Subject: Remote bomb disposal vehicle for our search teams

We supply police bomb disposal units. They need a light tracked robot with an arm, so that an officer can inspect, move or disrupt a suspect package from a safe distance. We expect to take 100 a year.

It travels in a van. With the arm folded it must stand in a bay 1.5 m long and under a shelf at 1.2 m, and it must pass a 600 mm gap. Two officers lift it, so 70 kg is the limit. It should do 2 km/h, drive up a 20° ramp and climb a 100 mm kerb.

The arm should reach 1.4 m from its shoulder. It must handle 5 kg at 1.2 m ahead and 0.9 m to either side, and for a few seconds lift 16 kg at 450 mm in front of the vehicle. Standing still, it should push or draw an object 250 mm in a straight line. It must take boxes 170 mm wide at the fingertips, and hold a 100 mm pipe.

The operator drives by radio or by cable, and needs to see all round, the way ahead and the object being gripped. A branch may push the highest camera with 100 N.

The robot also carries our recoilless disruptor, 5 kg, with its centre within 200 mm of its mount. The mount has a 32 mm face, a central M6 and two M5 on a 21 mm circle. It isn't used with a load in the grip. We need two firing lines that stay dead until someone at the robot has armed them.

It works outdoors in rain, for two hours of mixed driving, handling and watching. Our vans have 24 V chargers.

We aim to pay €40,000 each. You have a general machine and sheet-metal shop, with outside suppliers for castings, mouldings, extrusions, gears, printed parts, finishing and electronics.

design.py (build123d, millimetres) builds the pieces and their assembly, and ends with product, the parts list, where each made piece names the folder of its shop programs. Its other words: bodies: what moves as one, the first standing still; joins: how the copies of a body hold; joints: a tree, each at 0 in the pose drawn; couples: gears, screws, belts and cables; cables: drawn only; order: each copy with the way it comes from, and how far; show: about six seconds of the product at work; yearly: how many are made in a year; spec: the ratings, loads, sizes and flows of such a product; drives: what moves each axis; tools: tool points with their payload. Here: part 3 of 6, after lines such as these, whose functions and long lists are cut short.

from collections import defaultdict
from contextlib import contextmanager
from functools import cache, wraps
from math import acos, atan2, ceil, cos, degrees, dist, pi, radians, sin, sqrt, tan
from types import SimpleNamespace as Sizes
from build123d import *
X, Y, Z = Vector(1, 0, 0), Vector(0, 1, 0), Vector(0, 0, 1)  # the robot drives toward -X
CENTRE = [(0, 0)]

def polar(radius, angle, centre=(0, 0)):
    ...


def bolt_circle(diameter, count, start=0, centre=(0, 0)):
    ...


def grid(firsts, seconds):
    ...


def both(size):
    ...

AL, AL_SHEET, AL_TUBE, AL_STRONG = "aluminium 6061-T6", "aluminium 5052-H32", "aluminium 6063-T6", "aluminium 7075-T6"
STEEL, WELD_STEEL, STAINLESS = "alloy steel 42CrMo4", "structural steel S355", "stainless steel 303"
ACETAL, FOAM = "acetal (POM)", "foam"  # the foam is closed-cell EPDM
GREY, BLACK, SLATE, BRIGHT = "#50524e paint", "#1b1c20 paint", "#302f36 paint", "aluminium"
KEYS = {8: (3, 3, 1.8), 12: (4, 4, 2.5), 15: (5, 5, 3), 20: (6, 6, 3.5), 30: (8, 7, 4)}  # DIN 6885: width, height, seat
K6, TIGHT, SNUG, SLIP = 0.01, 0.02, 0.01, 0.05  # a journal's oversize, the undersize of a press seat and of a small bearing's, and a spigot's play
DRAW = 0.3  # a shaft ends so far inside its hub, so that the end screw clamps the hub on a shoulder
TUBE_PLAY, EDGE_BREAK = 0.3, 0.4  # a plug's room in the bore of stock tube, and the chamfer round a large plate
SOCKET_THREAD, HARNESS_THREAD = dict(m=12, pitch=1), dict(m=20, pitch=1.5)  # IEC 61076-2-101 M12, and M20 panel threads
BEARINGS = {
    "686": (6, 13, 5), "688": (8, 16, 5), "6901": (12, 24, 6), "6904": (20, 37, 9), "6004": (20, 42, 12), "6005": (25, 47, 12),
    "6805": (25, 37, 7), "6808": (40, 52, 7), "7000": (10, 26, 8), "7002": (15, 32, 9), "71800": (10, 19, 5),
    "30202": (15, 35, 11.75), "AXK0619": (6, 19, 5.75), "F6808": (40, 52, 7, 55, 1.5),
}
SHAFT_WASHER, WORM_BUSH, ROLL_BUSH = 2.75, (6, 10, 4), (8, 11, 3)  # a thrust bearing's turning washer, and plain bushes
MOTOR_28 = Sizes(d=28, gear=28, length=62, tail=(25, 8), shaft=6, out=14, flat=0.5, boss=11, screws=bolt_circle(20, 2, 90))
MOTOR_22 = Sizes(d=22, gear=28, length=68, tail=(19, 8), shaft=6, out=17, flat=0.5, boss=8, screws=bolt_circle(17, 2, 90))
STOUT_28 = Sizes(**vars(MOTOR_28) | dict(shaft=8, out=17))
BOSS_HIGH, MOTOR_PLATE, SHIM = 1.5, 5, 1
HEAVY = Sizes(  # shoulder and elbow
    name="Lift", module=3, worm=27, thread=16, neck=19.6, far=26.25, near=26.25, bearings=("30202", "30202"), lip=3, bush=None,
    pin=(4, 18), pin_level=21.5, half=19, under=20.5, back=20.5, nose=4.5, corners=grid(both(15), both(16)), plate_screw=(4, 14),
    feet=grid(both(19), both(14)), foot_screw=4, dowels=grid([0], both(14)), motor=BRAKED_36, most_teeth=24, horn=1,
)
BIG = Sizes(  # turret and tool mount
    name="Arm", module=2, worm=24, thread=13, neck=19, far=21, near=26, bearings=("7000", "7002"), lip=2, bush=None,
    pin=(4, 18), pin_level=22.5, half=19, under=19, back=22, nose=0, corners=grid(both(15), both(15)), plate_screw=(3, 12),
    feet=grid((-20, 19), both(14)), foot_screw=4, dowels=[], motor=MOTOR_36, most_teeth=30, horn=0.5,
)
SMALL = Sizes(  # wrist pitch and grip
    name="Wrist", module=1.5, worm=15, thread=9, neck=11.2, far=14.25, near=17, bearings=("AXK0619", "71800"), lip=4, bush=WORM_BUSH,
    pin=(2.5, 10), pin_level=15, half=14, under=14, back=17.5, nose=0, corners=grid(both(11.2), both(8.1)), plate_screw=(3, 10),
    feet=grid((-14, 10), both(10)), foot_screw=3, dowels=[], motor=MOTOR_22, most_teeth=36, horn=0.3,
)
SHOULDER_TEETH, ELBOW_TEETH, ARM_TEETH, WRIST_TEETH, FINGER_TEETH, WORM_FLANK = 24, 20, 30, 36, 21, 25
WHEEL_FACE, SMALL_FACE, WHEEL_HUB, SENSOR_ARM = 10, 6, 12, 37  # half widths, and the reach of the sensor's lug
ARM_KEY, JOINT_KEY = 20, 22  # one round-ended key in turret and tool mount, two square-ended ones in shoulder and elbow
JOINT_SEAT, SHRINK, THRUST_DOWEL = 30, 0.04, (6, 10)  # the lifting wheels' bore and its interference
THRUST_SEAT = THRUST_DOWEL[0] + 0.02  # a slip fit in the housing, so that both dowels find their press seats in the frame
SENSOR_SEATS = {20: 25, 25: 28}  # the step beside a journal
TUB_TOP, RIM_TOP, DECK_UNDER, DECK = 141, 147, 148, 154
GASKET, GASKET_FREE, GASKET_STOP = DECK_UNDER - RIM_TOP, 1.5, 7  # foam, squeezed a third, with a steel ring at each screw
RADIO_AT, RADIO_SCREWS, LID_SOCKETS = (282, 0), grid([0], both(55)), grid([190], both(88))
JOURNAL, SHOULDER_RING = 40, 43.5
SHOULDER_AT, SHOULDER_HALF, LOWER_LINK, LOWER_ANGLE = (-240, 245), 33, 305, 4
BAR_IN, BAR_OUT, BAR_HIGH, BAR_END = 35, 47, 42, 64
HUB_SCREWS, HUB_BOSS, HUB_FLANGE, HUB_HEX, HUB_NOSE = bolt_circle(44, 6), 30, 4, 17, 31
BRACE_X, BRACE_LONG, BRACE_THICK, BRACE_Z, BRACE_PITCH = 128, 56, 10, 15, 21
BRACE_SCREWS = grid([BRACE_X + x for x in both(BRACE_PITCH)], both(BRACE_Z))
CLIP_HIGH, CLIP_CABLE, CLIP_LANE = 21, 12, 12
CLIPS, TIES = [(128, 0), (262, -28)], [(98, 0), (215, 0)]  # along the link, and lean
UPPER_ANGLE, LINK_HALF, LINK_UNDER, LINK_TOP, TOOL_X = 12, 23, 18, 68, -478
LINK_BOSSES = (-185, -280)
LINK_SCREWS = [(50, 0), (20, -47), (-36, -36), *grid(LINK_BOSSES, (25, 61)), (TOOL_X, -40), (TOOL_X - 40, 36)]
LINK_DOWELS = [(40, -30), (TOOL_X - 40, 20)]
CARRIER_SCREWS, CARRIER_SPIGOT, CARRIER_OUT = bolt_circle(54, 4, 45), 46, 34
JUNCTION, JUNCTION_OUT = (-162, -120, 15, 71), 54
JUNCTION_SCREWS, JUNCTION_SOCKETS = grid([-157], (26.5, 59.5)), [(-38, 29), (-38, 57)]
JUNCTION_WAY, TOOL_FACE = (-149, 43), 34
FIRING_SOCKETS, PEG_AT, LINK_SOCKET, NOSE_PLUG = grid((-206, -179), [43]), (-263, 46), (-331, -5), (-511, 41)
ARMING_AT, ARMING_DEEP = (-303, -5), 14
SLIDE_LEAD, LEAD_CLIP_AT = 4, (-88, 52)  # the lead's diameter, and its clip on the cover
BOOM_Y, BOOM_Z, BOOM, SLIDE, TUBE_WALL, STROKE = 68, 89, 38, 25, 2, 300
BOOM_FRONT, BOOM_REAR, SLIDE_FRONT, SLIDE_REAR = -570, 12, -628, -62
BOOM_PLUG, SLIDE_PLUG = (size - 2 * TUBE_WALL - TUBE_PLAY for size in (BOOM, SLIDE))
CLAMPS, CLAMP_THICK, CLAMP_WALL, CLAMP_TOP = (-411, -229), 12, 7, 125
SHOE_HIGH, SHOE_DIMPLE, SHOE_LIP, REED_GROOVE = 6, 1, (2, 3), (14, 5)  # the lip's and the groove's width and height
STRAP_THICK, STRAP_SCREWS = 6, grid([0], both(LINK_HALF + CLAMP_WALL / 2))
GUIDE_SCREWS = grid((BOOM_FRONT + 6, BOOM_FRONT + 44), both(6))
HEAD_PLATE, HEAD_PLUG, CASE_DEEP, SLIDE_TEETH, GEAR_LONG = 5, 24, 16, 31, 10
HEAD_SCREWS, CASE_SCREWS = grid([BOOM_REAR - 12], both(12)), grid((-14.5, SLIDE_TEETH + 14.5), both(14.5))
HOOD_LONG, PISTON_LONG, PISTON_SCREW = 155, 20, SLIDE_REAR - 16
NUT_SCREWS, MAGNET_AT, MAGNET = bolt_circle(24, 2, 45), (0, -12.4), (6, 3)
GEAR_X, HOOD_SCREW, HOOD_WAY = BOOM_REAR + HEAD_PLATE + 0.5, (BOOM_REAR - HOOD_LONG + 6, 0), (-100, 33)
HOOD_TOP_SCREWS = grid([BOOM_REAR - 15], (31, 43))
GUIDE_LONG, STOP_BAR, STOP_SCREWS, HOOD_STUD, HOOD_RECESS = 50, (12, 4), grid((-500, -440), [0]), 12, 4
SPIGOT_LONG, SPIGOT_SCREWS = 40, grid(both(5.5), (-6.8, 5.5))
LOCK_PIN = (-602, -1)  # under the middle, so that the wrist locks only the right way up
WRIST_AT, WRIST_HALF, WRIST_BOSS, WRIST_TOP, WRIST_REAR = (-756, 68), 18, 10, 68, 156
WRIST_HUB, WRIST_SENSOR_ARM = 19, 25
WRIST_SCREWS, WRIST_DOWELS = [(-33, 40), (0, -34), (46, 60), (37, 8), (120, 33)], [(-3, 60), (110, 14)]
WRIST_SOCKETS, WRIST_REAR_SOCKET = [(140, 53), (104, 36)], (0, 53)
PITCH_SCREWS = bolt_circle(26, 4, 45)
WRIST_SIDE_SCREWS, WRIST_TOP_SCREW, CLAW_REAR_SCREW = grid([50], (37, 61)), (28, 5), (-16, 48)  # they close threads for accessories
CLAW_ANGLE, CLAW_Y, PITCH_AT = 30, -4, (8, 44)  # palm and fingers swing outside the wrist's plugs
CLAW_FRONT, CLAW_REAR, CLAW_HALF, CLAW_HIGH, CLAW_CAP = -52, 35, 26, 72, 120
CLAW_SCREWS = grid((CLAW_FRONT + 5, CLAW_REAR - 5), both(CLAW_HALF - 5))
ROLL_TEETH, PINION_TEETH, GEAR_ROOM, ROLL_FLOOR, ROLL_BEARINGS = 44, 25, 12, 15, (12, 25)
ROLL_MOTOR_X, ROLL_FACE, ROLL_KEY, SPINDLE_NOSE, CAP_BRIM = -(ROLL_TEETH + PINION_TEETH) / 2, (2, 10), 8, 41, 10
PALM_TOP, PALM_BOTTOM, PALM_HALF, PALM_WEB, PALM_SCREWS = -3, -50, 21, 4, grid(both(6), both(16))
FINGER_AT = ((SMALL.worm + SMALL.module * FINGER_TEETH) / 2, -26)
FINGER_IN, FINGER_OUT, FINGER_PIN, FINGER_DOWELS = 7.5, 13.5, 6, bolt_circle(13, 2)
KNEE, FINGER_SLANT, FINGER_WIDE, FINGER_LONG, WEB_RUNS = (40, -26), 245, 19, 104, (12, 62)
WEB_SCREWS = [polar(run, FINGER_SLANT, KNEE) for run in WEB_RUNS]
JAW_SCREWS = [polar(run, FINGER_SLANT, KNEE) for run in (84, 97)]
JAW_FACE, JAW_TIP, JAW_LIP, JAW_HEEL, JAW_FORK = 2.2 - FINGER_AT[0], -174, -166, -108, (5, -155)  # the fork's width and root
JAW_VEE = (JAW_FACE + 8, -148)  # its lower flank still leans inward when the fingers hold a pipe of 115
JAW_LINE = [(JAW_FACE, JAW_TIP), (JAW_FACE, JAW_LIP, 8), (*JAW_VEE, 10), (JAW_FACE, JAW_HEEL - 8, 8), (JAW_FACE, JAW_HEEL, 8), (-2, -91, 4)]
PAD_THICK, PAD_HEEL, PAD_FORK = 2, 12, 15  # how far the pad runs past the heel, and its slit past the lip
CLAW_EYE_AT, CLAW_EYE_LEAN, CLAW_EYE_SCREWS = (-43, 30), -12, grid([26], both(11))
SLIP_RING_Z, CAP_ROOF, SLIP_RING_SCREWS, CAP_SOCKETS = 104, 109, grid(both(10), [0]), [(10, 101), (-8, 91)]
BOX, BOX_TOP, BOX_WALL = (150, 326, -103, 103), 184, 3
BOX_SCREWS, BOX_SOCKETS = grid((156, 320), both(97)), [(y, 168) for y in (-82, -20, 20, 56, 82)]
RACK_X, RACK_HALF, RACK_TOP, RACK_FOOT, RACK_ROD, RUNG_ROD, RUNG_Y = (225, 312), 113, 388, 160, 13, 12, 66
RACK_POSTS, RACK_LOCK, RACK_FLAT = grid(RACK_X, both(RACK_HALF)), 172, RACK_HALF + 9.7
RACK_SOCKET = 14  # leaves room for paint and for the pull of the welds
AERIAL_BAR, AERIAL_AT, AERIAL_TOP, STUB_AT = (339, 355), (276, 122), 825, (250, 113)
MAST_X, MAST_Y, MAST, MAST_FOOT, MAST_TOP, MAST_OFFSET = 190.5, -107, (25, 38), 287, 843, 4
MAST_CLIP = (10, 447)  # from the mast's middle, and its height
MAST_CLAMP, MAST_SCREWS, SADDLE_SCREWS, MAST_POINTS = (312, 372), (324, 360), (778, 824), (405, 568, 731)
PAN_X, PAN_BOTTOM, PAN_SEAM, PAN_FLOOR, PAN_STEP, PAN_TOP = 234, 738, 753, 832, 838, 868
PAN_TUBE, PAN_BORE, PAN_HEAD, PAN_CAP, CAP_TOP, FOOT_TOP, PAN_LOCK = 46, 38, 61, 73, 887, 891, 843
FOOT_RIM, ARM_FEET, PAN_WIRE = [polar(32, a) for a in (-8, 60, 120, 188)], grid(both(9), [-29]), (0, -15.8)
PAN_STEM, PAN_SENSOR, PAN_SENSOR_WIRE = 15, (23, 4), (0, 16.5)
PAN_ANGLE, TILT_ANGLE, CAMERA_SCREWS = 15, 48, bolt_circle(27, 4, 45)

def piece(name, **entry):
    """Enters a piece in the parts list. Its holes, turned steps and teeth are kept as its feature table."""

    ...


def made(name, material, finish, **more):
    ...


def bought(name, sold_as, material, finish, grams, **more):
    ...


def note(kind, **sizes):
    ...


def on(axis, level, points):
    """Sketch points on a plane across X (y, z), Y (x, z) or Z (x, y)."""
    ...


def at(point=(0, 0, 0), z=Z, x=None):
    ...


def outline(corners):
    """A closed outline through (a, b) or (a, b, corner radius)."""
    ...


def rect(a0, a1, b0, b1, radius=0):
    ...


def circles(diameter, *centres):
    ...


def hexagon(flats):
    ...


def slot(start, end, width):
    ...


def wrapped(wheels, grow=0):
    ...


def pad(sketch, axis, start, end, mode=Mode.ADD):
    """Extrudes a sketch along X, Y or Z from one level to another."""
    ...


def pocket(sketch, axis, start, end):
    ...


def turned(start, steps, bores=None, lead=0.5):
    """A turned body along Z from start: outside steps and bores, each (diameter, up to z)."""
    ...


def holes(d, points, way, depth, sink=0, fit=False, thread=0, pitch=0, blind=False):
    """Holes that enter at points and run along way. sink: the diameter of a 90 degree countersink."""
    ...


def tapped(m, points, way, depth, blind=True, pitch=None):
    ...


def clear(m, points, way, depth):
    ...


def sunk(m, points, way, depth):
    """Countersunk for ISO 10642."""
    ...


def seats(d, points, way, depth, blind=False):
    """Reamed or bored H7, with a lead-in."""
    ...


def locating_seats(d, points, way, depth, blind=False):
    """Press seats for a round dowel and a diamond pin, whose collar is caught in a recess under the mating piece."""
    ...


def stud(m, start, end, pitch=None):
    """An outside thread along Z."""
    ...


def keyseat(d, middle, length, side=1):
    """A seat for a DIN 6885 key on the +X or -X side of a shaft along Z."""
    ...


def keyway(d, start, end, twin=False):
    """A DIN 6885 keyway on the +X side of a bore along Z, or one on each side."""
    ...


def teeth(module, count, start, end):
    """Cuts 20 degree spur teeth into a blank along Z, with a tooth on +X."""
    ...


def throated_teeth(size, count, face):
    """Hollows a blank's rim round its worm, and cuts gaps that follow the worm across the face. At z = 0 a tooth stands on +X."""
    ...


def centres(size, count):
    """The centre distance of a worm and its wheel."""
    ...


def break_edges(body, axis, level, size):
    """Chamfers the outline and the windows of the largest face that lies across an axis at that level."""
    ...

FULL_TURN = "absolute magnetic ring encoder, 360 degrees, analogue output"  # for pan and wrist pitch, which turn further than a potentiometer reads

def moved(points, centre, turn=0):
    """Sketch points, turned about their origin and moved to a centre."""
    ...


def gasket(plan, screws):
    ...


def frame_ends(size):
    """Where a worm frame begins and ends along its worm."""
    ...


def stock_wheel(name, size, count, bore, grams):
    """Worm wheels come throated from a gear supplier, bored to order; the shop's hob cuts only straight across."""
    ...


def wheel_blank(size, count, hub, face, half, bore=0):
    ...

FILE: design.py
# ---------------------------------------------------------------- Lower link


def joint_shaft(d):
    # A screw in each end draws a hub of the lower link onto a tight hexagon, which leaves no play
    end, shoulder, step = BAR_OUT + HUB_FLANGE - DRAW, HUB_NOSE, SENSOR_SEATS[d] + K6
    middle = [(step, -WHEEL_HUB - 4), (JOINT_SEAT + 4, -WHEEL_HUB), (JOINT_SEAT + SHRINK, WHEEL_HUB), (step, BIG.half)]
    with BuildPart() as body:
        turned(-end, [(19.4, -shoulder), (d + K6, -BIG.half), *middle, (d + K6, shoulder), (19.4, end)])
        for side in both(1):
            pocket(circles(19.5) - hexagon(HUB_HEX + SHRINK), Z, side * shoulder, side * end)
            keyseat(JOINT_SEAT, 0, JOINT_KEY + KEYS[JOINT_SEAT][0], side)
            tapped(6, [Z * side * end], Z * -side, 12)
    return body.part


@made("Shoulder shaft", STEEL, "zinc steel")
def make_shoulder_shaft():
    return joint_shaft(25)


@made("Elbow shaft", STEEL, "zinc steel")
def make_elbow_shaft():
    return joint_shaft(20)


@made("Link hub", AL_STRONG, "#7b7e7a paint")
def make_link_hub():
    end = BAR_OUT + HUB_FLANGE
    with BuildPart() as body:
        turned(HUB_NOSE, [(HUB_BOSS - SLIP, BAR_OUT), (62, end)], [(HUB_HEX - 0.5, end)])
        pocket(hexagon(HUB_HEX), Z, HUB_NOSE, end)
        note("broach", section={"type": "hex", "af": HUB_HEX}, start=HUB_NOSE, end=end)
        clear(5, on(Z, end, HUB_SCREWS), -Z, HUB_FLANGE)
    return body.part


@made("Link bar", AL, GREY)
def make_link_bar():
    thick, ends = BAR_OUT - BAR_IN, [(0, 0), (LOWER_LINK, 0)]
    with BuildPart() as body:
        with BuildSketch(Plane.XZ.offset(-BAR_OUT)) as sketch:
            add(circles(BAR_END, *ends) + rect(0, LOWER_LINK, *both(BAR_HIGH / 2)))
            fillet([v for v in sketch.vertices() if abs(abs(v.Y) - BAR_HIGH / 2) < 0.01], 30)
        extrude(amount=thick)
        break_edges(body, Y, BAR_OUT, 1)
        for span in ((36, 96), (160, 204), (210, 254)):
            pocket(rect(*span, *both(15), 12), Y, BAR_IN, BAR_OUT - 4)
        seats(HUB_BOSS, on(Y, BAR_OUT, ends), -Y, thick)
        tapped(5, on(Y, BAR_OUT, [p for end in ends for p in moved(HUB_SCREWS, end, 90)]), -Y, thick, blind=False)
        tapped(4, on(Y, BAR_OUT, [(x, 0) for x, _ in CLIPS]), -Y, thick, blind=False)
        sunk(4, on(Y, BAR_OUT, BRACE_SCREWS), -Y, thick)
    return body.part


@made("Link brace", AL, GREY)
def make_link_brace():
    with BuildPart() as body:
        pad(rect(*both(BRACE_LONG / 2), *both(BAR_IN)) - circles(24, *grid([0], both(17))), Z, *both(BRACE_THICK / 2))
        for side in both(1):
            tapped(4, on(Y, side * BAR_IN, grid(both(BRACE_PITCH), [0])), Y * -side, 10)
    return body.part


@made("Harness clip", AL, "#9db0cc paint")
def make_harness_clip():
    with BuildPart() as body:
        pad(outline([(0, -24), (CLIP_HIGH, -24, 9), (CLIP_HIGH, 24, 9), (0, 24)]), X, *both(6))
        for z in both(CLIP_LANE):
            pocket(slot((-5, z), (CLIP_CABLE, z), 12), X, *both(6))
        clear(4, [Y * CLIP_HIGH], -Y, CLIP_HIGH)
    return body.part


# ---------------------------------------------------------------- Upper link

TOOL_FEET, LINK_GREASE = moved(BIG.feet, (TOOL_X, 0)), grid((0, TOOL_X), [0])
LINK_SENSORS = [(-SENSOR_ARM, 0), (TOOL_X + SENSOR_ARM, 0)]


def link_outline():
    nose = [(TOOL_X - 46, LINK_TOP, 20), (TOOL_X - 46, -46, 45), (TOOL_X + 46, -46, 45), (TOOL_X + 46, LINK_UNDER, 9.5)]
    return outline([(59, LINK_TOP, 28), *nose, (-59, LINK_UNDER, 15), (-59, -58, 57), (59, -58, 57)])


def carrier_seats(side, axes):
    """The seats of bearing carriers, in either side of the upper link."""
    thick = LINK_HALF - BIG.half
    seats(CARRIER_SPIGOT, on(Y, side * BIG.half, axes), Y * side, thick)
    tapped(4, on(Y, side * LINK_HALF, [p for axis in axes for p in moved(CARRIER_SCREWS, axis)]), Y * -side, thick, blind=False)

@made("Upper link", AL, GREY)
def make_upper_link():
    # A trough with a worm cartridge at each end, for the elbow and for the tool mount
    roof, floor = centres(BIG, ARM_TEETH) + BIG.back, LINK_UNDER + 4
    upper = [p for x in LINK_BOSSES for p in ((x + 15, roof, 8.5), (x, roof - 12, 5), (x - 15, roof, 8.5))]
    lower = [(x, roof + floor - z, radius) for x, z, radius in upper[::-1]]
    rear, nose, (_, outside, wide) = 0.5 - frame_ends(HEAVY)[0], (TOOL_X, 0), BEARINGS["6904"]
    room = outline([(rear, roof, 4.2), *upper, (TOOL_X - 35.5, roof, 4.2), (TOOL_X - 35.5, floor, 4.2), *lower, (rear, floor, 4.2)])
    with BuildPart() as body:
        pad(link_outline(), Y, -LINK_HALF, BIG.half)
        break_edges(body, Y, -LINK_HALF, 1)
        pocket(room + circles(88) + circles(70, (TOOL_X, 0)) + slot((TOOL_X, 0), LINK_SENSORS[1], 10), Y, *both(BIG.half))
        pocket(slot((-36, 7), (-55, 26), 9) + slot((TOOL_X + 28, 10), (TOOL_X + 47, 28), 9), Y, 9, BIG.half)
        pad(circles(outside + 7, nose), Y, -BIG.half, -WHEEL_HUB)
        seats(outside - SNUG, on(Y, -WHEEL_HUB, [nose]), -Y, wide, blind=True)
        holes(outside - 6, on(Y, -WHEEL_HUB - wide, [nose]), -Y, LINK_HALF - WHEEL_HUB - wide)
        carrier_seats(-1, CENTRE)
        wall = LINK_HALF - BIG.half
        sunk(4, on(Z, LINK_TOP, HEAVY.feet + TOOL_FEET), -Z, LINK_TOP - roof)
        seats(THRUST_SEAT, on(Z, LINK_TOP, HEAVY.dowels), -Z, LINK_TOP - roof)
        tapped(4, on(Z, LINK_TOP, LINK_GREASE), -Z, LINK_TOP - roof, blind=False)
        tapped(points=on(Z, LINK_TOP, [LINK_SOCKET, ARMING_AT]), way=-Z, depth=LINK_TOP - roof, blind=False, **SOCKET_THREAD)
        tapped(4, on(Y, BIG.half, LINK_SCREWS), -Y, 9)
        locating_seats(4, on(Y, BIG.half, LINK_DOWELS), -Y, 7, blind=True)
        tapped(4, on(Y, -LINK_HALF, [*JUNCTION_SCREWS, NOSE_PLUG]), Y, wall, blind=False)
        tapped(points=on(Y, -LINK_HALF, FIRING_SOCKETS), way=Y, depth=wall, blind=False, **SOCKET_THREAD)
        holes(14, on(Y, -LINK_HALF, [JUNCTION_WAY]), Y, wall)
        clear(6, on(Y, -LINK_HALF, [PEG_AT]), Y, wall)
    return body.part


@made("Upper link cover", AL, GREY)
def make_upper_link_cover():
    thick = LINK_HALF - BIG.half
    with BuildPart() as body:
        pad(link_outline(), Y, BIG.half, LINK_HALF)
        break_edges(body, Y, LINK_HALF, EDGE_BREAK)
        carrier_seats(1, [(0, 0), (TOOL_X, 0)])
        sunk(4, on(Y, LINK_HALF, LINK_SCREWS), -Y, thick)
        sunk(3, on(Y, LINK_HALF, LINK_SENSORS), -Y, thick)
        seats(4, on(Y, BIG.half, LINK_DOWELS), Y, thick)
        tapped(4, on(Y, LINK_HALF, [LEAD_CLIP_AT]), -Y, thick, blind=False)
    return body.part


@made("Elbow carrier", AL, BLACK)
def make_elbow_carrier():
    # A third one, on the far side of the tool mount
    with BuildPart() as body:
        turned(BIG.half, [(CARRIER_SPIGOT - SLIP, LINK_HALF), (66, CARRIER_OUT)], [(BEARINGS["6004"][1] - TIGHT, HUB_NOSE), (36, CARRIER_OUT)])
        sunk(4, on(Z, CARRIER_OUT, CARRIER_SCREWS), -Z, CARRIER_OUT - LINK_HALF)
    return body.part


@made("Tool shaft", STAINLESS, "stainless steel")
def make_tool_shaft():
    # Its flange takes a disruptor's mount: a central M6 and two M5
    with BuildPart() as body:
        turned(-TOOL_FACE, [(32, -LINK_HALF - 1), (24, -WHEEL_HUB - BEARINGS["6904"][2]), (20 + K6, HUB_NOSE - DRAW)])
        keyseat(20, 0, ARM_KEY)
        tapped(6, [Z * (HUB_NOSE - DRAW)], -Z, 12)
        tapped(6, [Z * -TOOL_FACE], Z, 10)
        tapped(5, on(Z, -TOOL_FACE, bolt_circle(21, 2)), Z, 5)
    return body.part


@made("Junction box", AL, BLACK)
def make_junction_box():
    # Its pocket stays inside the link's flat side, and leaves a land of at least 3 all round for the sealant
    front, rear, low, high = JUNCTION
    with BuildPart() as body:
        pad(rect(*JUNCTION, 4), Y, -JUNCTION_OUT, -LINK_HALF)
        break_edges(body, Y, -JUNCTION_OUT, 1)
        upper = [(rear - 8, LINK_TOP - 4, 4.2), (front + 18, LINK_TOP - 4, 4.2), (front + 3, JUNCTION_WAY[1] + 6, 4.2)]
        pocket(outline(upper + [(x, low + high - z, r) for x, z, r in upper[::-1]]), Y, 3 - JUNCTION_OUT, -LINK_HALF)
        sunk(4, on(Y, -JUNCTION_OUT, JUNCTION_SCREWS), Y, JUNCTION_OUT - LINK_HALF)
        tapped(points=on(X, rear, JUNCTION_SOCKETS), way=-X, depth=9.5, **HARNESS_THREAD)
    return body.part


ARMING = "key switch 12 mm, two changeover poles, IP65, 24 V 4 A, with two keys"


@bought("Arming switch", ARMING, "zinc alloy", "nickel", 15)
def make_arming_switch():
    # Until its key is turned, it parts both firing sockets from their leads and shorts them
    with BuildPart() as body:
        turned(0, [(15, 3)])
        stud(start=-6, end=0, **SOCKET_THREAD)
        pad(circles(10.5), Z, -ARMING_DEEP, -6)
        pocket(rect(*both(2.5), *both(1)), Z, -8, 3)
    return body.part


@bought("Arming keys", ARMING, "nickel silver", "nickel", 9)
def make_arming_keys():
    with BuildPart() as body:
        pad(rect(*both(2.5), -8, 8) + circles(18, (0, 14)), Y, *both(1))
        pad(rect(-10.5, -5.5, -22, 0) + circles(18, (-8, 6)), Y, -22.5, -20.5)
        with Locations(at((-8, -10.8, 13), X)):
            Torus(10.8, 0.5)
    return body.part


@made("Sight peg", AL, BLACK)
def make_sight_peg():
    with BuildPart() as body:
        turned(0, [(16, 30), (13, 36), (16, 52)], lead=1)
        tapped(6, [(0, 0, 0)], Z, 12)
        tapped(6, [(0, 0, 52)], -Z, 10)
    return body.part


# ---------------------------------------------------------------- Boom


def square(size, radius=0):
    return rect(*both(size / 2), *both(size / 2), radius)


@made("Boom clamp", AL, BLACK)
def make_boom_clamp():
    # Straddles the upper link; a star knob presses a shoe on the boom in its window, whose groove lets a reed switch and its lead pass
    leg, near, far, under = LINK_HALF + CLAMP_WALL, BOOM_Y - BOOM / 2 - 6, BOOM_Y + BOOM / 2 + 6, BOOM_Z - BOOM / 2
    roof = under + BOOM + SHOE_HIGH + 0.5
    top = roof + 5.5
    boss = [(BOOM_Y + 14, top, 3), (BOOM_Y + 9, CLAMP_TOP, 3), (BOOM_Y - 9, CLAMP_TOP, 3), (BOOM_Y - 14, top, 3)]
    corners = [(-leg, LINK_UNDER + 0.5), (leg, LINK_UNDER + 0.5), (leg, under - 24, 6), (near + 8, under - 12, 10), (far, under - 12, 7), (far, top, 7)]
    with BuildPart() as body:
        pad(outline([*corners, *boss, (near, top, 7), (near, LINK_TOP + 8, 5), (-leg, LINK_TOP + 8, 6)]), X, *both(CLAMP_THICK / 2))
        pocket(rect(*both(LINK_HALF + 0.15), 0, LINK_TOP), X, *both(CLAMP_THICK))
        pocket(rect(BOOM_Y - BOOM / 2 - 0.2, BOOM_Y + BOOM / 2 + 0.2, under, roof, 3), X, *both(CLAMP_THICK))
        pocket(rect(BOOM_Y - REED_GROOVE[0] / 2, BOOM_Y + REED_GROOVE[0] / 2, under - REED_GROOVE[1], BOOM_Z, 3), X, *both(CLAMP_THICK))
        tapped(6, [(0, BOOM_Y, CLAMP_TOP)], -Z, CLAMP_TOP - roof, blind=False)
        tapped(4, on(Z, LINK_UNDER + 0.5, STRAP_SCREWS), Z, 11)
    return body.part


@made("Clamp shoe", AL_STRONG, BLACK)
def make_clamp_shoe():
    # Bridges the tube's thin wall, and bears over its sides; two lips straddle the clamp and keep it there
    (wide, high), gap = SHOE_LIP, CLAMP_THICK / 2 + 0.3
    with BuildPart() as body:
        pad(rect(*both(gap + wide), *both(BOOM / 2 - 1.5), 1), Z, 0, SHOE_HIGH + high)
        pocket(rect(*both(gap), *both(BOOM)), Z, SHOE_HIGH, SHOE_HIGH + high)
        pocket(rect(*both(CLAMP_THICK), *both(BOOM / 2 - 6)), Z, 0, 0.5)
        pocket(circles(6.4), Z, SHOE_HIGH - SHOE_DIMPLE, SHOE_HIGH)
    return body.part


@made("Clamp strap", AL, BLACK)
def make_clamp_strap():
    with BuildPart() as body:
        pad(rect(*both(CLAMP_THICK / 2), *both(LINK_HALF + CLAMP_WALL + 2), 2), Z, LINK_UNDER - STRAP_THICK, LINK_UNDER)
        sunk(4, on(Z, LINK_UNDER - STRAP_THICK, STRAP_SCREWS), Z, STRAP_THICK)
    return body.part


@bought("Star knob", "five-lobe clamping knob 34 mm with stud M6 x 15", "PA6", "black plastic", 14)
def make_star_knob():
    with BuildPart() as body:
        with BuildSketch(Plane.XY.offset(21)) as star:
            Circle(17)
            with PolarLocations(20, 5):
                Circle(8, mode=Mode.SUBTRACT)
            fillet(star.vertices(), 2)
        extrude(amount=10)
        pad(circles(14), Z, 15, 21)
        stud(6, 0, 15)
    return body.part


@made("Boom tube", AL_TUBE, BLACK)
def make_boom_tube():
    # The screws that pass through the clamps lie flush
    half = BOOM / 2
    with BuildPart() as body:
        pad(square(BOOM, 4) - square(BOOM - 2 * TUBE_WALL, 4 - TUBE_WALL), X, BOOM_FRONT, BOOM_REAR)
        for side in both(1):
            sunk(3, on(Y, side * half, GUIDE_SCREWS), Y * -side, TUBE_WALL)
            clear(4, on(Z, side * half, HEAD_SCREWS), Z * -side, TUBE_WALL)
        sunk(3, on(Z, -half, STOP_SCREWS), Z, TUBE_WALL)
    return body.part


@bought("Hood stud", f"weld stud with inside thread ISO 13918 IT 5 x M3 x {HOOD_STUD}", AL_SHEET, BLACK, 0.5)
def make_hood_stud():
    with BuildPart() as body:
        turned(0, [(6.5, 0.8), (5, HOOD_STUD)], lead=0)
        tapped(3, [Z * HOOD_STUD], -Z, 6)
    return body.part


@made("Stop bar", AL, BRIGHT)
def make_stop_bar():
    # Lies under the slide; the piston meets it at the end of the stroke
    (wide, thick), floor = STOP_BAR, TUBE_WALL - BOOM / 2
    with BuildPart() as body:
        pad(rect(BOOM_FRONT + GUIDE_LONG + 0.3, SLIDE_REAR - STROKE, *both(wide / 2), 1), Z, floor, floor + thick)
        tapped(3, on(Z, floor, STOP_SCREWS), Z, thick, blind=False)
    return body.part


@made("Slide tube", AL_TUBE, "black anodised")
def make_slide_tube():
    with BuildPart() as body:
        pad(square(SLIDE) - square(SLIDE - 2 * TUBE_WALL), X, SLIDE_FRONT, SLIDE_REAR)
        holes(6.1, on(Y, -SLIDE / 2, [LOCK_PIN]), Y, SLIDE)
        clear(4, [(PISTON_SCREW, -SLIDE / 2, 0)], Y, SLIDE)
    return body.part


@made("Slide guide", ACETAL, "white plastic")
def make_slide_guide():
    # The slide's plain bearing in the boom's mouth
    start, end, plug, way = BOOM_FRONT - 2, BOOM_FRONT + GUIDE_LONG, BOOM_PLUG, SLIDE + 0.3
    with BuildPart() as body:
        pad(square(BOOM, 4), X, start, BOOM_FRONT)
        pad(square(plug, 2.5), X, BOOM_FRONT, end)
        pocket(square(way), X, start, end)
        note("broach", section={"type": "rect", "w": way, "h": way}, start=start, end=end)
        for side in both(1):
            holes(4, on(Y, side * plug / 2, GUIDE_SCREWS), Y * -side, (plug - way) / 2)
    return body.part


@made("Slide piston", ACETAL, "white plastic")
def make_slide_piston():
    # Guides the slide's rear end, and carries the lead nut and the magnet
    rear, head, spigot = SLIDE_REAR + PISTON_LONG, BOOM_PLUG, SLIDE_PLUG
    with BuildPart() as body:
        pad(square(head, 2.5), X, SLIDE_REAR, rear)
        pad(square(spigot, 1), X, SLIDE_REAR - 24, SLIDE_REAR)
        holes(16.5, [X * rear], -X, PISTON_LONG - 3, blind=True)
        holes(13, [X * (SLIDE_REAR - 24)], X, 27)
        tapped(3, on(X, rear, NUT_SCREWS), -X, 12)
        holes(MAGNET[0] + 0.1, on(X, rear, [MAGNET_AT]), -X, MAGNET[1] + 0.1, blind=True)
        for side in both(1):
            holes(5, [(PISTON_SCREW, side * spigot / 2, 0)], Y * -side, 4.5)
    return body.part


@piece("Magnet", bought=f"MAGNET {MAGNET[0]}x{MAGNET[1]}")
def make_magnet():
    with BuildPart() as body:
        pad(circles(MAGNET[0]), Z, 0, MAGNET[1])
    return body.part


@bought("Reed switch", "reed sensor, self-adhesive flat pack 30 x 8, 24 V 0.5 A", "PBT", "black plastic", 3)
def make_reed_switch():
    with BuildPart() as body:
        pad(rect(*both(15), *both(4), 1), Z, 0, 4)
    return body.part


LEAD_SCREW = "lead screw Tr12x3 with bronze flange nut, machined end"


@bought("Lead screw", LEAD_SCREW, "steel C45", "steel", 270)
def make_lead_screw():
    shoulder, end = BOOM_REAR - HEAD_PLUG, GEAR_X + GEAR_LONG - 0.2
    with BuildPart() as body:
        turned(SLIDE_REAR - STROKE - 12, [(12, shoulder - 2), (10.5, shoulder), (8 + K6 / 2, GEAR_X), (6, end)])
        pocket(rect(2.5, 4, *both(4)), Z, GEAR_X + 0.5, end)
        tapped(3, [Z * end], -Z, 6.5)
    return body.part


@bought("Lead nut", LEAD_SCREW, "bronze", "bronze", 40)
def make_lead_nut():
    with BuildPart() as body:
        turned(-16, [(16.4, 0), (30, 5)], [(12.1, 5)])
        clear(3, on(Z, 5, NUT_SCREWS), -Z, 5)
    return body.part


def gear_case_outline():
    return rect(-BOOM / 2, SLIDE_TEETH + BOOM / 2, *both(BOOM / 2), 4)


@made("Boom head", AL, BLACK)
def make_boom_head():
    # Carries the lead screw's bearings and the slide's motor
    front, rear, (_, outside, wide) = BOOM_REAR - HEAD_PLUG, BOOM_REAR + HEAD_PLATE, BEARINGS["688"]
    with BuildPart() as body:
        pad(gear_case_outline(), X, BOOM_REAR, rear)
        pad(square(BOOM_PLUG, 2.5), X, front, BOOM_REAR)
        seats(outside - SNUG, [X * front], X, wide, blind=True)
        seats(outside - SNUG, [X * rear], -X, wide + rear - GEAR_X, blind=True)
        holes(13, [X * front], X, rear - front)
        holes(MOTOR_22.boss + 0.1, [(rear, SLIDE_TEETH, 0)], -X, HEAD_PLATE)
        sunk(3, on(X, rear, moved(MOTOR_22.screws, (SLIDE_TEETH, 0))), -X, HEAD_PLATE)
        tapped(3, on(X, rear, CASE_SCREWS[:2]), -X, 5)
        clear(3, on(X, rear, CASE_SCREWS[2:]), -X, HEAD_PLATE)
        for side in both(1):
            tapped(4, on(Z, side * BOOM_PLUG / 2, HEAD_SCREWS), Z * -side, 9)
    return body.part


@made("Slide gear", "brass C360", "brass")
def make_slide_gear():
    # One on the motor and one on the lead screw
    with BuildPart() as body:
        turned(0, [(13, GEAR_LONG / 2), (SLIDE_TEETH + 2, GEAR_LONG)], lead=0.3)
        seats(6, [(0, 0, 0)], Z, GEAR_LONG)
        tapped(3, [(6.5, 0, GEAR_LONG / 4)], -X, 4.5, blind=False)
        teeth(1, SLIDE_TEETH, GEAR_LONG / 2, GEAR_LONG)
    return body.part


@made("Gear case", AL, BLACK)
def make_gear_case():
    front = BOOM_REAR + HEAD_PLATE
    with BuildPart() as body:
        pad(gear_case_outline(), X, front, front + CASE_DEEP)
        pocket(circles(SLIDE_TEETH + 3.5, (0, 0), (SLIDE_TEETH, 0)), X, front, front + CASE_DEEP - 2)
        clear(3, on(X, front, CASE_SCREWS), X, CASE_DEEP)
    return body.part


@made("Motor hood", AL, BLACK)
def make_motor_hood():
    front, outside = BOOM_REAR - HOOD_LONG, SLIDE_TEETH + BOOM / 2
    upper = [(front + 12, 16.5, 6.5), (BOOM_REAR - 20, 16.5, 6.5), (BOOM_REAR - 14, 11.8), (BOOM_REAR + 10, 11.8)]
    with BuildPart() as body:
        pad(rect(front, BOOM_REAR, *both(BOOM / 2)), Y, BOOM / 2, outside)
        break_edges(body, Y, outside, 1)
        pocket(outline(upper + [(x, -z, *r) for x, z, *r in upper[::-1]]), Y, BOOM / 2, outside - 2.5)
        tapped(3, on(X, BOOM_REAR, CASE_SCREWS[2:]), -X, 10)
        holes(6, on(Y, outside, [HOOD_SCREW]), -Y, HOOD_RECESS, blind=True)
        holes(8, on(Y, BOOM / 2, [HOOD_SCREW]), Y, HOOD_STUD + 0.5, blind=True)
        clear(3, on(Y, BOOM / 2, [HOOD_SCREW]), Y, SLIDE_TEETH - HOOD_RECESS)
        holes(7, on(Z, -BOOM / 2, [HOOD_WAY]), Z, 2.5)
        tapped(3, on(Z, BOOM / 2, HOOD_TOP_SCREWS), -Z, 7.5, blind=False)
    return body.part


# ---------------------------------------------------------------- Wrist

WRIST_FACE, SLIDE_LEVEL = SLIDE_FRONT - WRIST_AT[0], BOOM_Z - WRIST_AT[1]


def wrist_outline():
    # The corner over the slide has the cutter's radius
    nose = [(-24, WRIST_TOP, 8), (-38, 50, 8), (-38, -38, 37), (42, -38, 37), (42, 20, 8.5)]
    return outline([(WRIST_REAR, WRIST_TOP, 4), *nose, (98, 20, 8.5), (108, 6, 3), (WRIST_FACE, 6, 1.5), (WRIST_FACE, 38, 4.2), (WRIST_REAR, 38, 1.5)])


def wrist_wall(side):
    _, outside, wide = BEARINGS["6901"]
    pad(circles(30), Y, side * WRIST_BOSS, side * SMALL.half)
    seats(outside - SNUG, [Y * side * WRIST_BOSS], Y * side, wide, blind=True)
    holes(21, [Y * side * (WRIST_BOSS + wide)], Y * side, WRIST_HALF - WRIST_BOSS - wide)


@made("Wrist housing", AL, BLACK)
def make_wrist_housing():
    # The pitch motor lies along the top, over its wheel
    roof = centres(SMALL, WRIST_TEETH) + SMALL.back
    with BuildPart() as body:
        pad(wrist_outline(), Y, -WRIST_HALF, SMALL.half)
        break_edges(body, Y, -WRIST_HALF, 1)
        room = outline([(-28.5, 0), (-28.5, roof, 4.2), (60, roof), (60, 63, 4.2), (151, 63, 4.2), (151, 43, 4.2), (112, 43), (112, 23, 4.2), (32, 23), (32, 13, 4.2), (20, 13)])
        pocket(room + circles(61), Y, *both(SMALL.half))
        wrist_wall(-1)
        sunk(3, on(Z, WRIST_TOP, SMALL.feet), -Z, WRIST_TOP - roof)
        tapped(3, on(Y, SMALL.half, WRIST_SCREWS), -Y, 7)
        tapped(3, on(Y, -WRIST_HALF, WRIST_SIDE_SCREWS[:1]), Y, WRIST_HALF - SMALL.half, blind=False)
        tapped(3, on(Y, -WRIST_HALF, WRIST_SIDE_SCREWS[1:]), Y, 5.5)
        tapped(4, on(Z, WRIST_TOP, [WRIST_TOP_SCREW]), -Z, 6.5)
        locating_seats(4, on(Y, SMALL.half, WRIST_DOWELS), -Y, 7, blind=True)
        tapped(4, on(X, WRIST_FACE, moved(SPIGOT_SCREWS, (0, SLIDE_LEVEL))), -X, 11)
        tapped(points=on(Y, -WRIST_HALF, WRIST_SOCKETS), way=Y, depth=WRIST_HALF - SMALL.half, blind=False, **SOCKET_THREAD)
        tapped(points=on(X, WRIST_REAR, [WRIST_REAR_SOCKET]), way=-X, depth=6, blind=False, **SOCKET_THREAD)
    return body.part


@made("Wrist cover", AL, BLACK)
def make_wrist_cover():
    thick = WRIST_HALF - SMALL.half
    with BuildPart() as body:
        pad(wrist_outline(), Y, SMALL.half, WRIST_HALF)
        wrist_wall(1)
        sunk(3, on(Y, WRIST_HALF, [*WRIST_SCREWS, (WRIST_SENSOR_ARM, 0)]), -Y, thick)
        seats(4, on(Y, SMALL.half, WRIST_DOWELS), Y, thick)
    return body.part


@made("Wrist spigot", AL, BRIGHT)
def make_wrist_spigot():
    # Plugs into the slide, where a ring pin holds it by a slot that is close lengthwise and free in height
    size = SLIDE - 2 * TUBE_WALL - 0.2
    with BuildPart() as body:
        pad(square(size, 1), X, SLIDE_FRONT, SLIDE_FRONT + SPIGOT_LONG)
        break_edges(body, X, SLIDE_FRONT + SPIGOT_LONG, 0.4)
        holes(4.2, on(X, SLIDE_FRONT, SPIGOT_SCREWS), X, SPIGOT_LONG)
        pocket(slot(LOCK_PIN, polar(0.5, 90, LOCK_PIN), 6.1), Y, *both(size))
    return body.part


PITCH_FACE = CLAW_Y + CLAW_HALF - BOOM_Y


@made("Pitch shaft", STEEL, "zinc steel")
def make_pitch_shaft():
    # Its flange carries the claw beside the wrist
    end = WRIST_BOSS + BEARINGS["6901"][2]
    with BuildPart() as body:
        turned(PITCH_FACE - 2, [(10 - SLIP, PITCH_FACE), (36, PITCH_FACE + 6), (15.5, -end), (12 + K6, end)])
        keyseat(12, 0, 16)
        tapped(5, [Z * end], -Z, 10)
        clear(4, on(Z, PITCH_FACE, PITCH_SCREWS), Z, 6)
    return body.part


# ---------------------------------------------------------------- Claw


def claw_outline():
    return rect(CLAW_FRONT, CLAW_REAR, *both(CLAW_HALF), 3)


@made("Claw body", AL, BLACK)
def make_claw_body():
    (_, outside, wide), (lower, upper), motor = BEARINGS["6805"], ROLL_BEARINGS, (ROLL_MOTOR_X, 0)
    with BuildPart() as body:
        pad(claw_outline(), Z, 0, CLAW_HIGH)
        pocket(circles(ROLL_TEETH + 3.5) + circles(PINION_TEETH + 5.5, motor), Z, 0, GEAR_ROOM)
        seats(outside - SNUG, [Z * lower], Z, wide, blind=True)
        holes(outside + 0.5, [Z * CLAW_HIGH], -Z, CLAW_HIGH - upper - wide, blind=True)
        holes(outside - SNUG, [Z * (upper + wide)], -Z, wide, fit=True, blind=True)
        holes(outside - 3, [Z * upper], -Z, upper - lower - wide)
        holes(MOTOR_28.d + 0.5, on(Z, CLAW_HIGH, [motor]), -Z, CLAW_HIGH - ROLL_FLOOR, blind=True)
        holes(MOTOR_28.boss + 0.1, on(Z, GEAR_ROOM, [motor]), Z, ROLL_FLOOR - GEAR_ROOM)
        sunk(3, on(Z, GEAR_ROOM, moved(MOTOR_28.screws, motor)), Z, ROLL_FLOOR - GEAR_ROOM)
        tapped(3, on(Z, 0, CLAW_SCREWS), Z, 7)
        tapped(3, on(Z, CLAW_HIGH, CLAW_SCREWS), -Z, 7)
        holes(10, on(Y, CLAW_HALF, [PITCH_AT]), -Y, 2.5, blind=True)
        tapped(4, on(Y, CLAW_HALF, moved(PITCH_SCREWS, PITCH_AT)), -Y, 8.5)
        tapped(4, on(X, CLAW_REAR, [CLAW_REAR_SCREW]), -X, 6.5)
        tapped(3, on(Y, -CLAW_HALF, moved(CLAW_EYE_SCREWS, CLAW_EYE_AT, -CLAW_EYE_LEAN)), Y, 6)
    return body.part


@made("Claw floor", AL_SHEET, BLACK)
def make_claw_floor():
    # Its bush carries the end of the roll motor's shaft, beyond the pinion
    with BuildPart() as body:
        pad(claw_outline() - circles(SPINDLE_NOSE + 1), Z, -2.5, 0)
        seats(ROLL_BUSH[1] - TIGHT, [(ROLL_MOTOR_X, 0, 0)], -Z, 2.5)
        sunk(3, on(Z, -2.5, CLAW_SCREWS), Z, 2.5)
    return body.part


@made("Claw cap", AL, BLACK)
def make_claw_cap():
    def tower(wall):
        return outline([(wall - 32, wall - 18, 17 - wall), (26 - wall, wall - 18, 6.5), (26 - wall, 18 - wall, 6.5), (wall - 32, 18 - wall, 17 - wall)])

    with BuildPart() as body:
        pad(claw_outline(), Z, CLAW_HIGH, CLAW_HIGH + CAP_BRIM)
        pad(tower(0), Z, CLAW_HIGH, CLAW_CAP)
        break_edges(body, Z, CLAW_CAP, 1)
        pocket(tower(3.5), Z, CLAW_CAP - 1, CLAW_CAP)
        pocket(tower(3.5), Z, CLAW_HIGH, CAP_ROOF)
        pocket(rect(CLAW_FRONT + 2.5, 0, *both(14.5), 6.5), Z, CLAW_HIGH, CLAW_HIGH + CAP_BRIM - 2)
        tapped(3, on(Z, CAP_ROOF, SLIP_RING_SCREWS), Z, 6)
        clear(3, on(Z, CLAW_HIGH, CLAW_SCREWS), Z, CAP_BRIM)
        tapped(points=on(Y, -18, CAP_SOCKETS), way=Y, depth=3.5, blind=False, **SOCKET_THREAD)
    return body.part


@bought("Slip ring", "capsule slip ring 12.5 mm, 6 ways, 2 A", "ABS", "black plastic", 10)
def make_slip_ring():
    with BuildPart() as body:
        turned(-24, [(5, -19), (12.5, -2), (26, 0)])
        clear(3, on(Z, 0, SLIP_RING_SCREWS), -Z, 2)
    return body.part


@made("Roll spindle", STEEL, "zinc steel")
def make_roll_spindle():
    # The grip motor rides in its bore, and the palm is screwed to its nose
    floor, groove = PALM_TOP + MOTOR_PLATE, ROLL_BEARINGS[1] + BEARINGS["6805"][2]
    steps = [(SPINDLE_NOSE, ROLL_FACE[0]), (ROLL_TEETH + 2, ROLL_FACE[1]), (28.5, ROLL_BEARINGS[0]), (25 + K6, groove), (23.9, groove + 1.3), (25 + K6, groove + 4)]
    with BuildPart() as body:
        turned(PALM_TOP, steps, [(0, floor), (MOTOR_22.d + 0.2, groove + 4)], lead=0.3)
        holes(MOTOR_22.boss + 0.1, [Z * PALM_TOP], Z, MOTOR_PLATE)
        sunk(3, on(Z, PALM_TOP, MOTOR_22.screws), Z, MOTOR_PLATE)
        tapped(4, on(Z, PALM_TOP, PALM_SCREWS), Z, 8.5)
        teeth(1, ROLL_TEETH, *ROLL_FACE)
    return body.part


@made("Roll pinion", STEEL, "steel")
def make_roll_pinion():
    # Keyed on the roll motor's shaft
    with BuildPart() as body:
        turned(ROLL_FACE[0], [(PINION_TEETH + 2, ROLL_FACE[1])], lead=0.3)
        seats(STOUT_28.shaft + TIGHT, [Z * ROLL_FACE[1]], -Z, ROLL_FACE[1] - ROLL_FACE[0])
        keyway(STOUT_28.shaft, *ROLL_FACE)
        teeth(1, PINION_TEETH, *ROLL_FACE)
    return body.part


@made("Palm", AL, BLACK)
def make_palm():
    # The grip worm stands between the two fingers' wheels, on a needle bearing that takes the grip's thrust
    high = PALM_TOP - PALM_BOTTOM
    with BuildPart() as body:
        half = [(16, PALM_BOTTOM, 3), (FINGER_AT[0] + 12, FINGER_AT[1], 10), (20, PALM_TOP, 3)]
        pad(outline(half + [(-x, z, r) for x, z, r in half[::-1]]), Y, *both(PALM_HALF))
        for side in both(1):
            pocket(rect(*both(FINGER_OUT + 0.2), PALM_BOTTOM, PALM_TOP), X, side * 12, side * 40)
            pocket(rect(*both(FINGER_IN + 0.7), FINGER_AT[1] - 16, FINGER_AT[1] + 16, 4.2), X, side * PALM_WEB, side * 12)
            seats(FINGER_PIN - TIGHT, [(side * FINGER_AT[0], -PALM_HALF, FINGER_AT[1])], Y, 2 * PALM_HALF)
        seats(BEARINGS["71800"][1] - SNUG, [Z * PALM_TOP], -Z, high - SMALL.lip, blind=True)
        seats(SMALL.bush[1] - TIGHT, [Z * PALM_BOTTOM], Z, SMALL.lip)
        clear(4, on(Z, PALM_TOP, PALM_SCREWS), -Z, high)
    return body.part


@stock_wheel("Finger worm wheel", SMALL, FINGER_TEETH, "bore 6, two pin holes", 70)
def make_finger_worm_wheel():
    # Turns on a pin, and drives the finger by two dowels
    with BuildPart() as body:
        wheel_blank(SMALL, FINGER_TEETH, 22, SMALL_FACE, FINGER_IN)
        seats(FINGER_PIN + 0.03, [Z * FINGER_IN], -Z, 2 * FINGER_IN)
        holes(3 - TIGHT, on(Z, FINGER_IN, FINGER_DOWELS), -Z, 2 * FINGER_IN, fit=True)
        throated_teeth(SMALL, FINGER_TEETH, SMALL_FACE)
    return body.part


@made("Finger plate", AL, BLACK)
def make_finger_plate():
    thick, half, first = FINGER_OUT - FINGER_IN, FINGER_WIDE / 2, degrees(atan2(KNEE[1], KNEE[0])) + 360
    mitre, reach = (first + FINGER_SLANT) / 2, half / cos(radians(first - FINGER_SLANT) / 2)
    tip = polar(FINGER_LONG, FINGER_SLANT, KNEE)
    outer, inner = ([polar(half, first + side), (*polar(reach, mitre + side, KNEE), 3), (*polar(half - 2, FINGER_SLANT + side, tip), 4)] for side in both(90))
    with BuildPart() as body:
        pad(outline(outer + inner[::-1]) + circles(FINGER_WIDE), Y, 0, thick)
        holes(FINGER_PIN + 0.2, on(Y, 0, CENTRE), Y, thick)
        holes(3 - TIGHT, on(Y, 0, FINGER_DOWELS), Y, thick, fit=True)
        clear(4, on(Y, 0, WEB_SCREWS + JAW_SCREWS), Y, thick)
    return body.part


@made("Finger web", AL, BLACK)
def make_finger_web():
    with BuildPart() as body:
        pad(rect(*both(FINGER_IN), *both(5)), X, WEB_RUNS[0] - 8, WEB_RUNS[1] + 8)
        tapped(4, on(Y, -FINGER_IN, grid(WEB_RUNS, [0])), Y, 2 * FINGER_IN, blind=False)
    return body.part


def jaw_outline():
    return outline([*JAW_LINE, (14, -99, 4), (6, -119, 4), (-3, -128, 8.5), (-3, -150, 15), (JAW_FACE + 6, JAW_TIP, 2)])


@made("Jaw", AL, "#6c6e6e paint")
def make_jaw():
    wide, root = JAW_FORK
    with BuildPart() as body:
        pad(jaw_outline(), Y, *both(FINGER_IN))
        pocket(slot((0, JAW_TIP - 5), (0, root), wide), X, JAW_FACE, 0)
        tapped(4, on(Y, -FINGER_IN, JAW_SCREWS), Y, 2 * FINGER_IN, blind=False)
    return body.part

@made("Jaw pad", "rubber NBR", "black rubber")
def make_jaw_pad():
    # A strip, glued on from the tip through the vee and round the heel
    front, inside, jaw = JAW_FACE - 2 * PAD_THICK, JAW_VEE[0] + 1, jaw_outline()
    covered = outline([(front, JAW_TIP), (JAW_FACE + 1, JAW_TIP), (inside, JAW_VEE[1]), (inside, JAW_HEEL), (front, JAW_HEEL)]) + circles(2 * PAD_HEEL, (JAW_FACE, JAW_HEEL))
    with BuildPart() as body:
        pad((Face(jaw.wire().offset_2d(PAD_THICK)) - jaw) & covered, Y, *both(FINGER_IN))
        pocket(circles(2 * PAD_FORK, (JAW_FACE, JAW_LIP)), Y, *both(JAW_FORK[0] / 2))
    return body.part


@bought("Claw camera", "cube camera with two LEDs, 12 V 2 W, IP67", "aluminium", "#6a6c70 paint", 110)
def make_claw_camera():
    with BuildPart() as body:
        pad(rect(*both(21), -40, 0, 6), Z, *both(19))
        pad(rect(10, 31, *both(16), 3), Y, -3, 0)
        pocket(circles(18, (0, -20)) + circles(5, *grid(both(14), [-20])), Z, -19, -17)
        pocket(circles(5, (-11, -30), (13, -30), (0, -8)), Z, 18, 19)
        clear(3, on(Y, -3, CLAW_EYE_SCREWS), Y, 3)
    return body.part


# ---------------------------------------------------------------- Electronics box, rack and antennas


def box_room(wall):
    """The inside of the box, with a corner cut off at each screw."""
    front, rear, near, cut = BOX[0] + wall + 2, BOX[1] - wall, BOX[2] + wall, 15
    half = [(front, near + cut, 9.5), (front + cut, near, 9.5), (rear - cut, near, 9.5), (rear, near + cut, 9.5)]
    return outline(half + [(x, -y, r) for x, y, r in half[::-1]])


@made("Box gasket", FOAM, "black rubber")
def make_box_gasket():
    return gasket(rect(*BOX, 2) - box_room(2 * BOX_WALL), BOX_SCREWS)


@made("Electronics box", AL, GREY)
def make_electronics_box():
    under = DECK + GASKET
    with BuildPart() as body:
        with BuildSketch(Plane.XY.offset(under)) as plan:
            add(rect(*BOX, 2) + [slot((x, -RACK_HALF), (x, RACK_HALF), 21) for x in RACK_X])
            roots = [v for v in plan.vertices() if abs(abs(v.Y) - BOX[3]) < 0.01 and BOX[0] + 9 < v.X < RACK_X[1]]
            fillet(roots, 6.5)
            for side in both(1):
                add(wrapped([(RACK_X[1], side * RACK_HALF, 10.5), (BOX[1] - 2, side * (BOX[3] - 2), 2)]))
            add(rect(0, 2 * BOX[1], *both(RACK_FLAT)), mode=Mode.INTERSECT)
        extrude(amount=BOX_TOP - under)
        pocket(box_room(BOX_WALL), Z, under, BOX_TOP - BOX_WALL)
        tapped(4, on(Z, under, BOX_SCREWS), Z, 11)
        holes(RACK_SOCKET, on(Z, BOX_TOP, RACK_POSTS), -Z, BOX_TOP - RACK_FOOT, sink=RACK_SOCKET + 1, blind=True)
        tapped(points=on(X, BOX[0], BOX_SOCKETS), way=X, depth=7, blind=False, **SOCKET_THREAD)
        for side in both(1):
            clear(5, on(Y, side * RACK_FLAT, grid(RACK_X, [RACK_LOCK])), Y * -side, 5)
    return body.part


@bought("Radio", "radio module, video on 2.4 GHz and commands on 900 MHz, a port for each antenna, 12 V 8 W", "aluminium", "aluminium", 180)
def make_radio():
    with BuildPart() as body:
        pad(rect(*both(28), *both(61), 3), Z, 0, 3)
        pad(rect(*both(28), *both(49), 3), Z, 3, 19)
        clear(4, on(Z, 3, RADIO_SCREWS), -Z, 3)
    return body.part


def mitre(level, side):
    split(bisect_by=Plane((0, 0, level), z_dir=(1, 0, -side)))


@made("Rack post", WELD_STEEL, BLACK)
def make_rack_post():
    with BuildPart() as body:
        pad(circles(RACK_ROD), Z, RACK_FOOT, RACK_TOP + RACK_ROD)
        mitre(RACK_TOP, 1)
        tapped(5, [(RACK_ROD / 2, 0, RACK_LOCK)], -X, RACK_ROD, blind=False)
    return body.part


@made("Rack rail", WELD_STEEL, BLACK)
def make_rack_rail():
    with BuildPart() as body:
        pad(circles(RACK_ROD), Z, *both(RACK_HALF + RACK_ROD))
        for side in both(1):
            mitre(side * RACK_HALF, side)
    return body.part


@made("Rack rung", WELD_STEEL, BLACK)
def make_rack_rung():
    with BuildPart() as body:
        pad(circles(RUNG_ROD), X, RACK_X[0] + 3.5, RACK_X[1] - 3.5)
        holes(RACK_ROD, on(Y, RACK_ROD / 2, grid(RACK_X, [0])), -Y, RACK_ROD)
    return body.part


@made("Antenna bar", AL, BLACK)
def make_antenna_bar():
    (low, high), ends = AERIAL_BAR, (RACK_X[0] - 14.5, RACK_X[1] + 14.5)
    with BuildPart() as body:
        pad(rect(*ends, RACK_HALF - 12, RACK_HALF + 20, 4), Z, low, high)
        holes(RACK_SOCKET, on(Z, high, grid(RACK_X, [RACK_HALF])), -Z, high - low, sink=RACK_SOCKET + 1)
        tapped(10, on(Z, high, [AERIAL_AT, STUB_AT]), -Z, high - low, blind=False)
        for end, way in zip(ends, (X, -X)):
            tapped(6, [(end, RACK_HALF, (low + high) / 2)], way, 9, blind=False)
    return body.part


@bought("Antenna", "fibreglass antenna 2.4 GHz, 470 mm, spring base, M10 stud", "glass fibre", "black plastic", 160)
def make_antenna():
    coils = [step for k in range(8) for step in ((14, 38 + 5 * k), (17, 41 + 5 * k))]
    with BuildPart() as body:
        turned(0, [(17, 30), (18, 36), *coils, (17, 100), (15, AERIAL_TOP - AERIAL_BAR[1])], lead=0)
        fillet(body.edges().group_by(Axis.Z)[-1], 4)
        stud(10, -20, 0)
    return body.part


@bought("Short antenna", "blade antenna 900 MHz on a gooseneck, M10 stud", "ABS", "#2c2e30 plastic", 70)
def make_short_antenna():
    with BuildPart() as body:
        pad(circles(15), Z, 0, 14)
        stud(10, -18, 0)
        with BuildLine(Plane.XZ):
            FilletPolyline((0, 14), (0, 52), polar(42, 52, (0, 52)), radius=25)
        with BuildSketch(Plane.XY.offset(14)):
            Circle(3.5)
        sweep()
        pad(Pos(polar(38, 52, (0, 52))) * Rot(0, 0, 52) * rect(0, 52, *both(16), 7), Y, *both(6))
    return body.part


# ---------------------------------------------------------------- Mast and camera head

MAST_REAR = MAST_X + MAST[0] / 2


@made("Mast clamp", AL, BLACK)
def make_mast_clamp():
    low, high = MAST_CLAMP
    with BuildPart() as body:
        pad(rect(MAST_REAR, RACK_X[0] + 14.5, MAST_Y - 18, MAST_Y + 18, 3), Z, low, high)
        holes(RACK_ROD + 0.5, [(RACK_X[0], -RACK_HALF, high)], -Z, high - low, sink=RACK_ROD + 1.5)
        tapped(5, on(X, MAST_REAR, grid([MAST_Y + MAST_OFFSET], MAST_SCREWS)), X, 11)
        tapped(6, on(X, RACK_X[0] + 14.5, grid([-RACK_HALF], MAST_SCREWS)), -X, 9, blind=False)
    return body.part


@made("Mast", AL_TUBE, "#c4c7ca paint")
def make_mast():
    a, b = MAST[0] / 2, MAST[1] / 2
    with BuildPart() as body:
        pad(rect(*both(a), *both(b)) - rect(*both(a - TUBE_WALL), *both(b - TUBE_WALL)), Z, MAST_FOOT, MAST_TOP)
        for m, points in ((5, grid([MAST_OFFSET], MAST_SCREWS)), (4, grid([0], SADDLE_SCREWS))):
            holes(m + 3.2, on(X, -a, points), X, TUBE_WALL)
            clear(m, on(X, a, points), -X, TUBE_WALL)
        holes(4, on(Y, -b, grid([0], MAST_POINTS)), Y, TUBE_WALL)
        tapped(4, on(X, a, [MAST_CLIP]), -X, TUBE_WALL, blind=False)
    return body.part


@bought("Blanking plug", f"rubber blanking plug for a hole of 4 in a wall of {TUBE_WALL}", "rubber EPDM", "#eeeeee rubber", 0.1)
def make_blanking_plug():
    with BuildPart() as body:
        turned(-TUBE_WALL - 1.5, [(5, -TUBE_WALL), (4, 0), (6.5, 1.2)], lead=0.3)
    return body.part


@bought("Mast plug", "tube plug for 38 x 25 x 2", "LDPE", "black plastic", 4)
def make_mast_plug():
    a, b = MAST[0] / 2, MAST[1] / 2
    with BuildPart() as body:
        pad(rect(*both(a), *both(b), 2), Z, 0, 3)
        pad(rect(*both(a - TUBE_WALL + 0.04), *both(b - TUBE_WALL + 0.04), 1) - rect(*both(a - 4), *both(b - 4)), Z, -12, 0)
    return body.part


@made("Pan saddle", AL, BLACK)
def make_pan_saddle():
    with BuildPart() as body:
        pad(rect(MAST_REAR - PAN_X, -15, *both(10)) - circles(PAN_TUBE), Z, *both(6))
        clear(4, [X * (MAST_REAR - PAN_X)], X, 12)
    return body.part


@made("Pan body", AL, BLACK)
def make_pan_body():
    # The pan motor hangs in the tube, and the cap's bearings sit in the head
    _, outside, wide = BEARINGS["6808"]
    bores = [(PAN_BORE, PAN_FLOOR), (0, PAN_FLOOR + MOTOR_PLATE), (PAN_BORE, PAN_STEP + 2.5), (outside - 3, PAN_TOP - 2 * wide), (outside - TIGHT, PAN_TOP)]
    with BuildPart() as body:
        turned(PAN_SEAM, [(PAN_TUBE, PAN_STEP), (PAN_HEAD, PAN_TOP)], bores)
        holes(MOTOR_28.boss + 0.1, [Z * (PAN_FLOOR + MOTOR_PLATE)], -Z, MOTOR_PLATE)
        sunk(3, on(Z, PAN_FLOOR + MOTOR_PLATE, moved(MOTOR_28.screws, (0, 0), 90)), -Z, MOTOR_PLATE)
        holes(6, on(Z, PAN_FLOOR + MOTOR_PLATE, [PAN_WIRE]), -Z, MOTOR_PLATE)
        holes(3, on(Z, PAN_FLOOR + MOTOR_PLATE, [PAN_SENSOR_WIRE]), -Z, MOTOR_PLATE)
        tapped(4, on(Z, PAN_LOCK, [polar(PAN_HEAD / 2, PAN_ANGLE)]), -Vector(polar(1, PAN_ANGLE)), 6.5, blind=False)
        tapped(4, on(X, -PAN_TUBE / 2, grid([0], SADDLE_SCREWS)), X, 4.5, blind=False)
        tapped(3, [(0, PAN_TUBE / 2, PAN_SEAM + 5)], -Y, 4.5, blind=False)
    return body.part


@made("Pan bottom", AL, BLACK)
def make_pan_bottom():
    with BuildPart() as body:
        steps = [(PAN_TUBE, PAN_SEAM), (PAN_BORE - SLIP, PAN_SEAM + 3), (PAN_BORE - 2, PAN_SEAM + 7), (PAN_BORE - SLIP, PAN_SEAM + 9)]
        turned(PAN_BOTTOM, steps, [(11, PAN_BOTTOM + 5), (30, PAN_SEAM + 9)])
        tapped(points=[Z * PAN_BOTTOM], way=Z, depth=5, blind=False, **SOCKET_THREAD)
    return body.part


@made("Pan cap", AL, BLACK)
def make_pan_cap():
    spigot, recess = PAN_TOP - 2 * BEARINGS["6808"][2], CAP_TOP - 14
    with BuildPart() as body:
        turned(PAN_STEP, [(PAN_STEM, spigot), (JOURNAL + K6, PAN_TOP), (SHOULDER_RING, PAN_TOP + 1), (PAN_CAP, CAP_TOP)], [(0, recess), (54, CAP_TOP)])
        seats(6, [Z * PAN_STEP], Z, 10, blind=True)
        tapped(3, [(7.5, 0, PAN_LOCK)], -X, 5.5, blind=False)
        holes(6, on(Z, recess, [(0, -14)]), -Z, recess - spigot)
        tapped(4, on(Z, CAP_TOP, FOOT_RIM), -Z, 9)
    return body.part


RING_ENCODER = f"{FULL_TURN}, self-adhesive, bore {PAN_STEM}, {PAN_SENSOR[0]} x {PAN_SENSOR[1]}"


@bought("Pan sensor", RING_ENCODER, "PBT", "black plastic", 2)
def make_pan_sensor():
    # Tells where the head points after a restart, so that its lead isn't wound up
    with BuildPart() as body:
        pad(circles(PAN_SENSOR[0]) - circles(PAN_STEM + 3.6), Z, 0, PAN_SENSOR[1])
    return body.part


@bought("Pan sensor ring", RING_ENCODER, "stainless steel", "stainless steel", 1.5)
def make_pan_sensor_ring():
    with BuildPart() as body:
        pad(circles(PAN_STEM + 3) - circles(PAN_STEM - 1.5 * TIGHT), Z, 1, PAN_SENSOR[1])
    return body.part
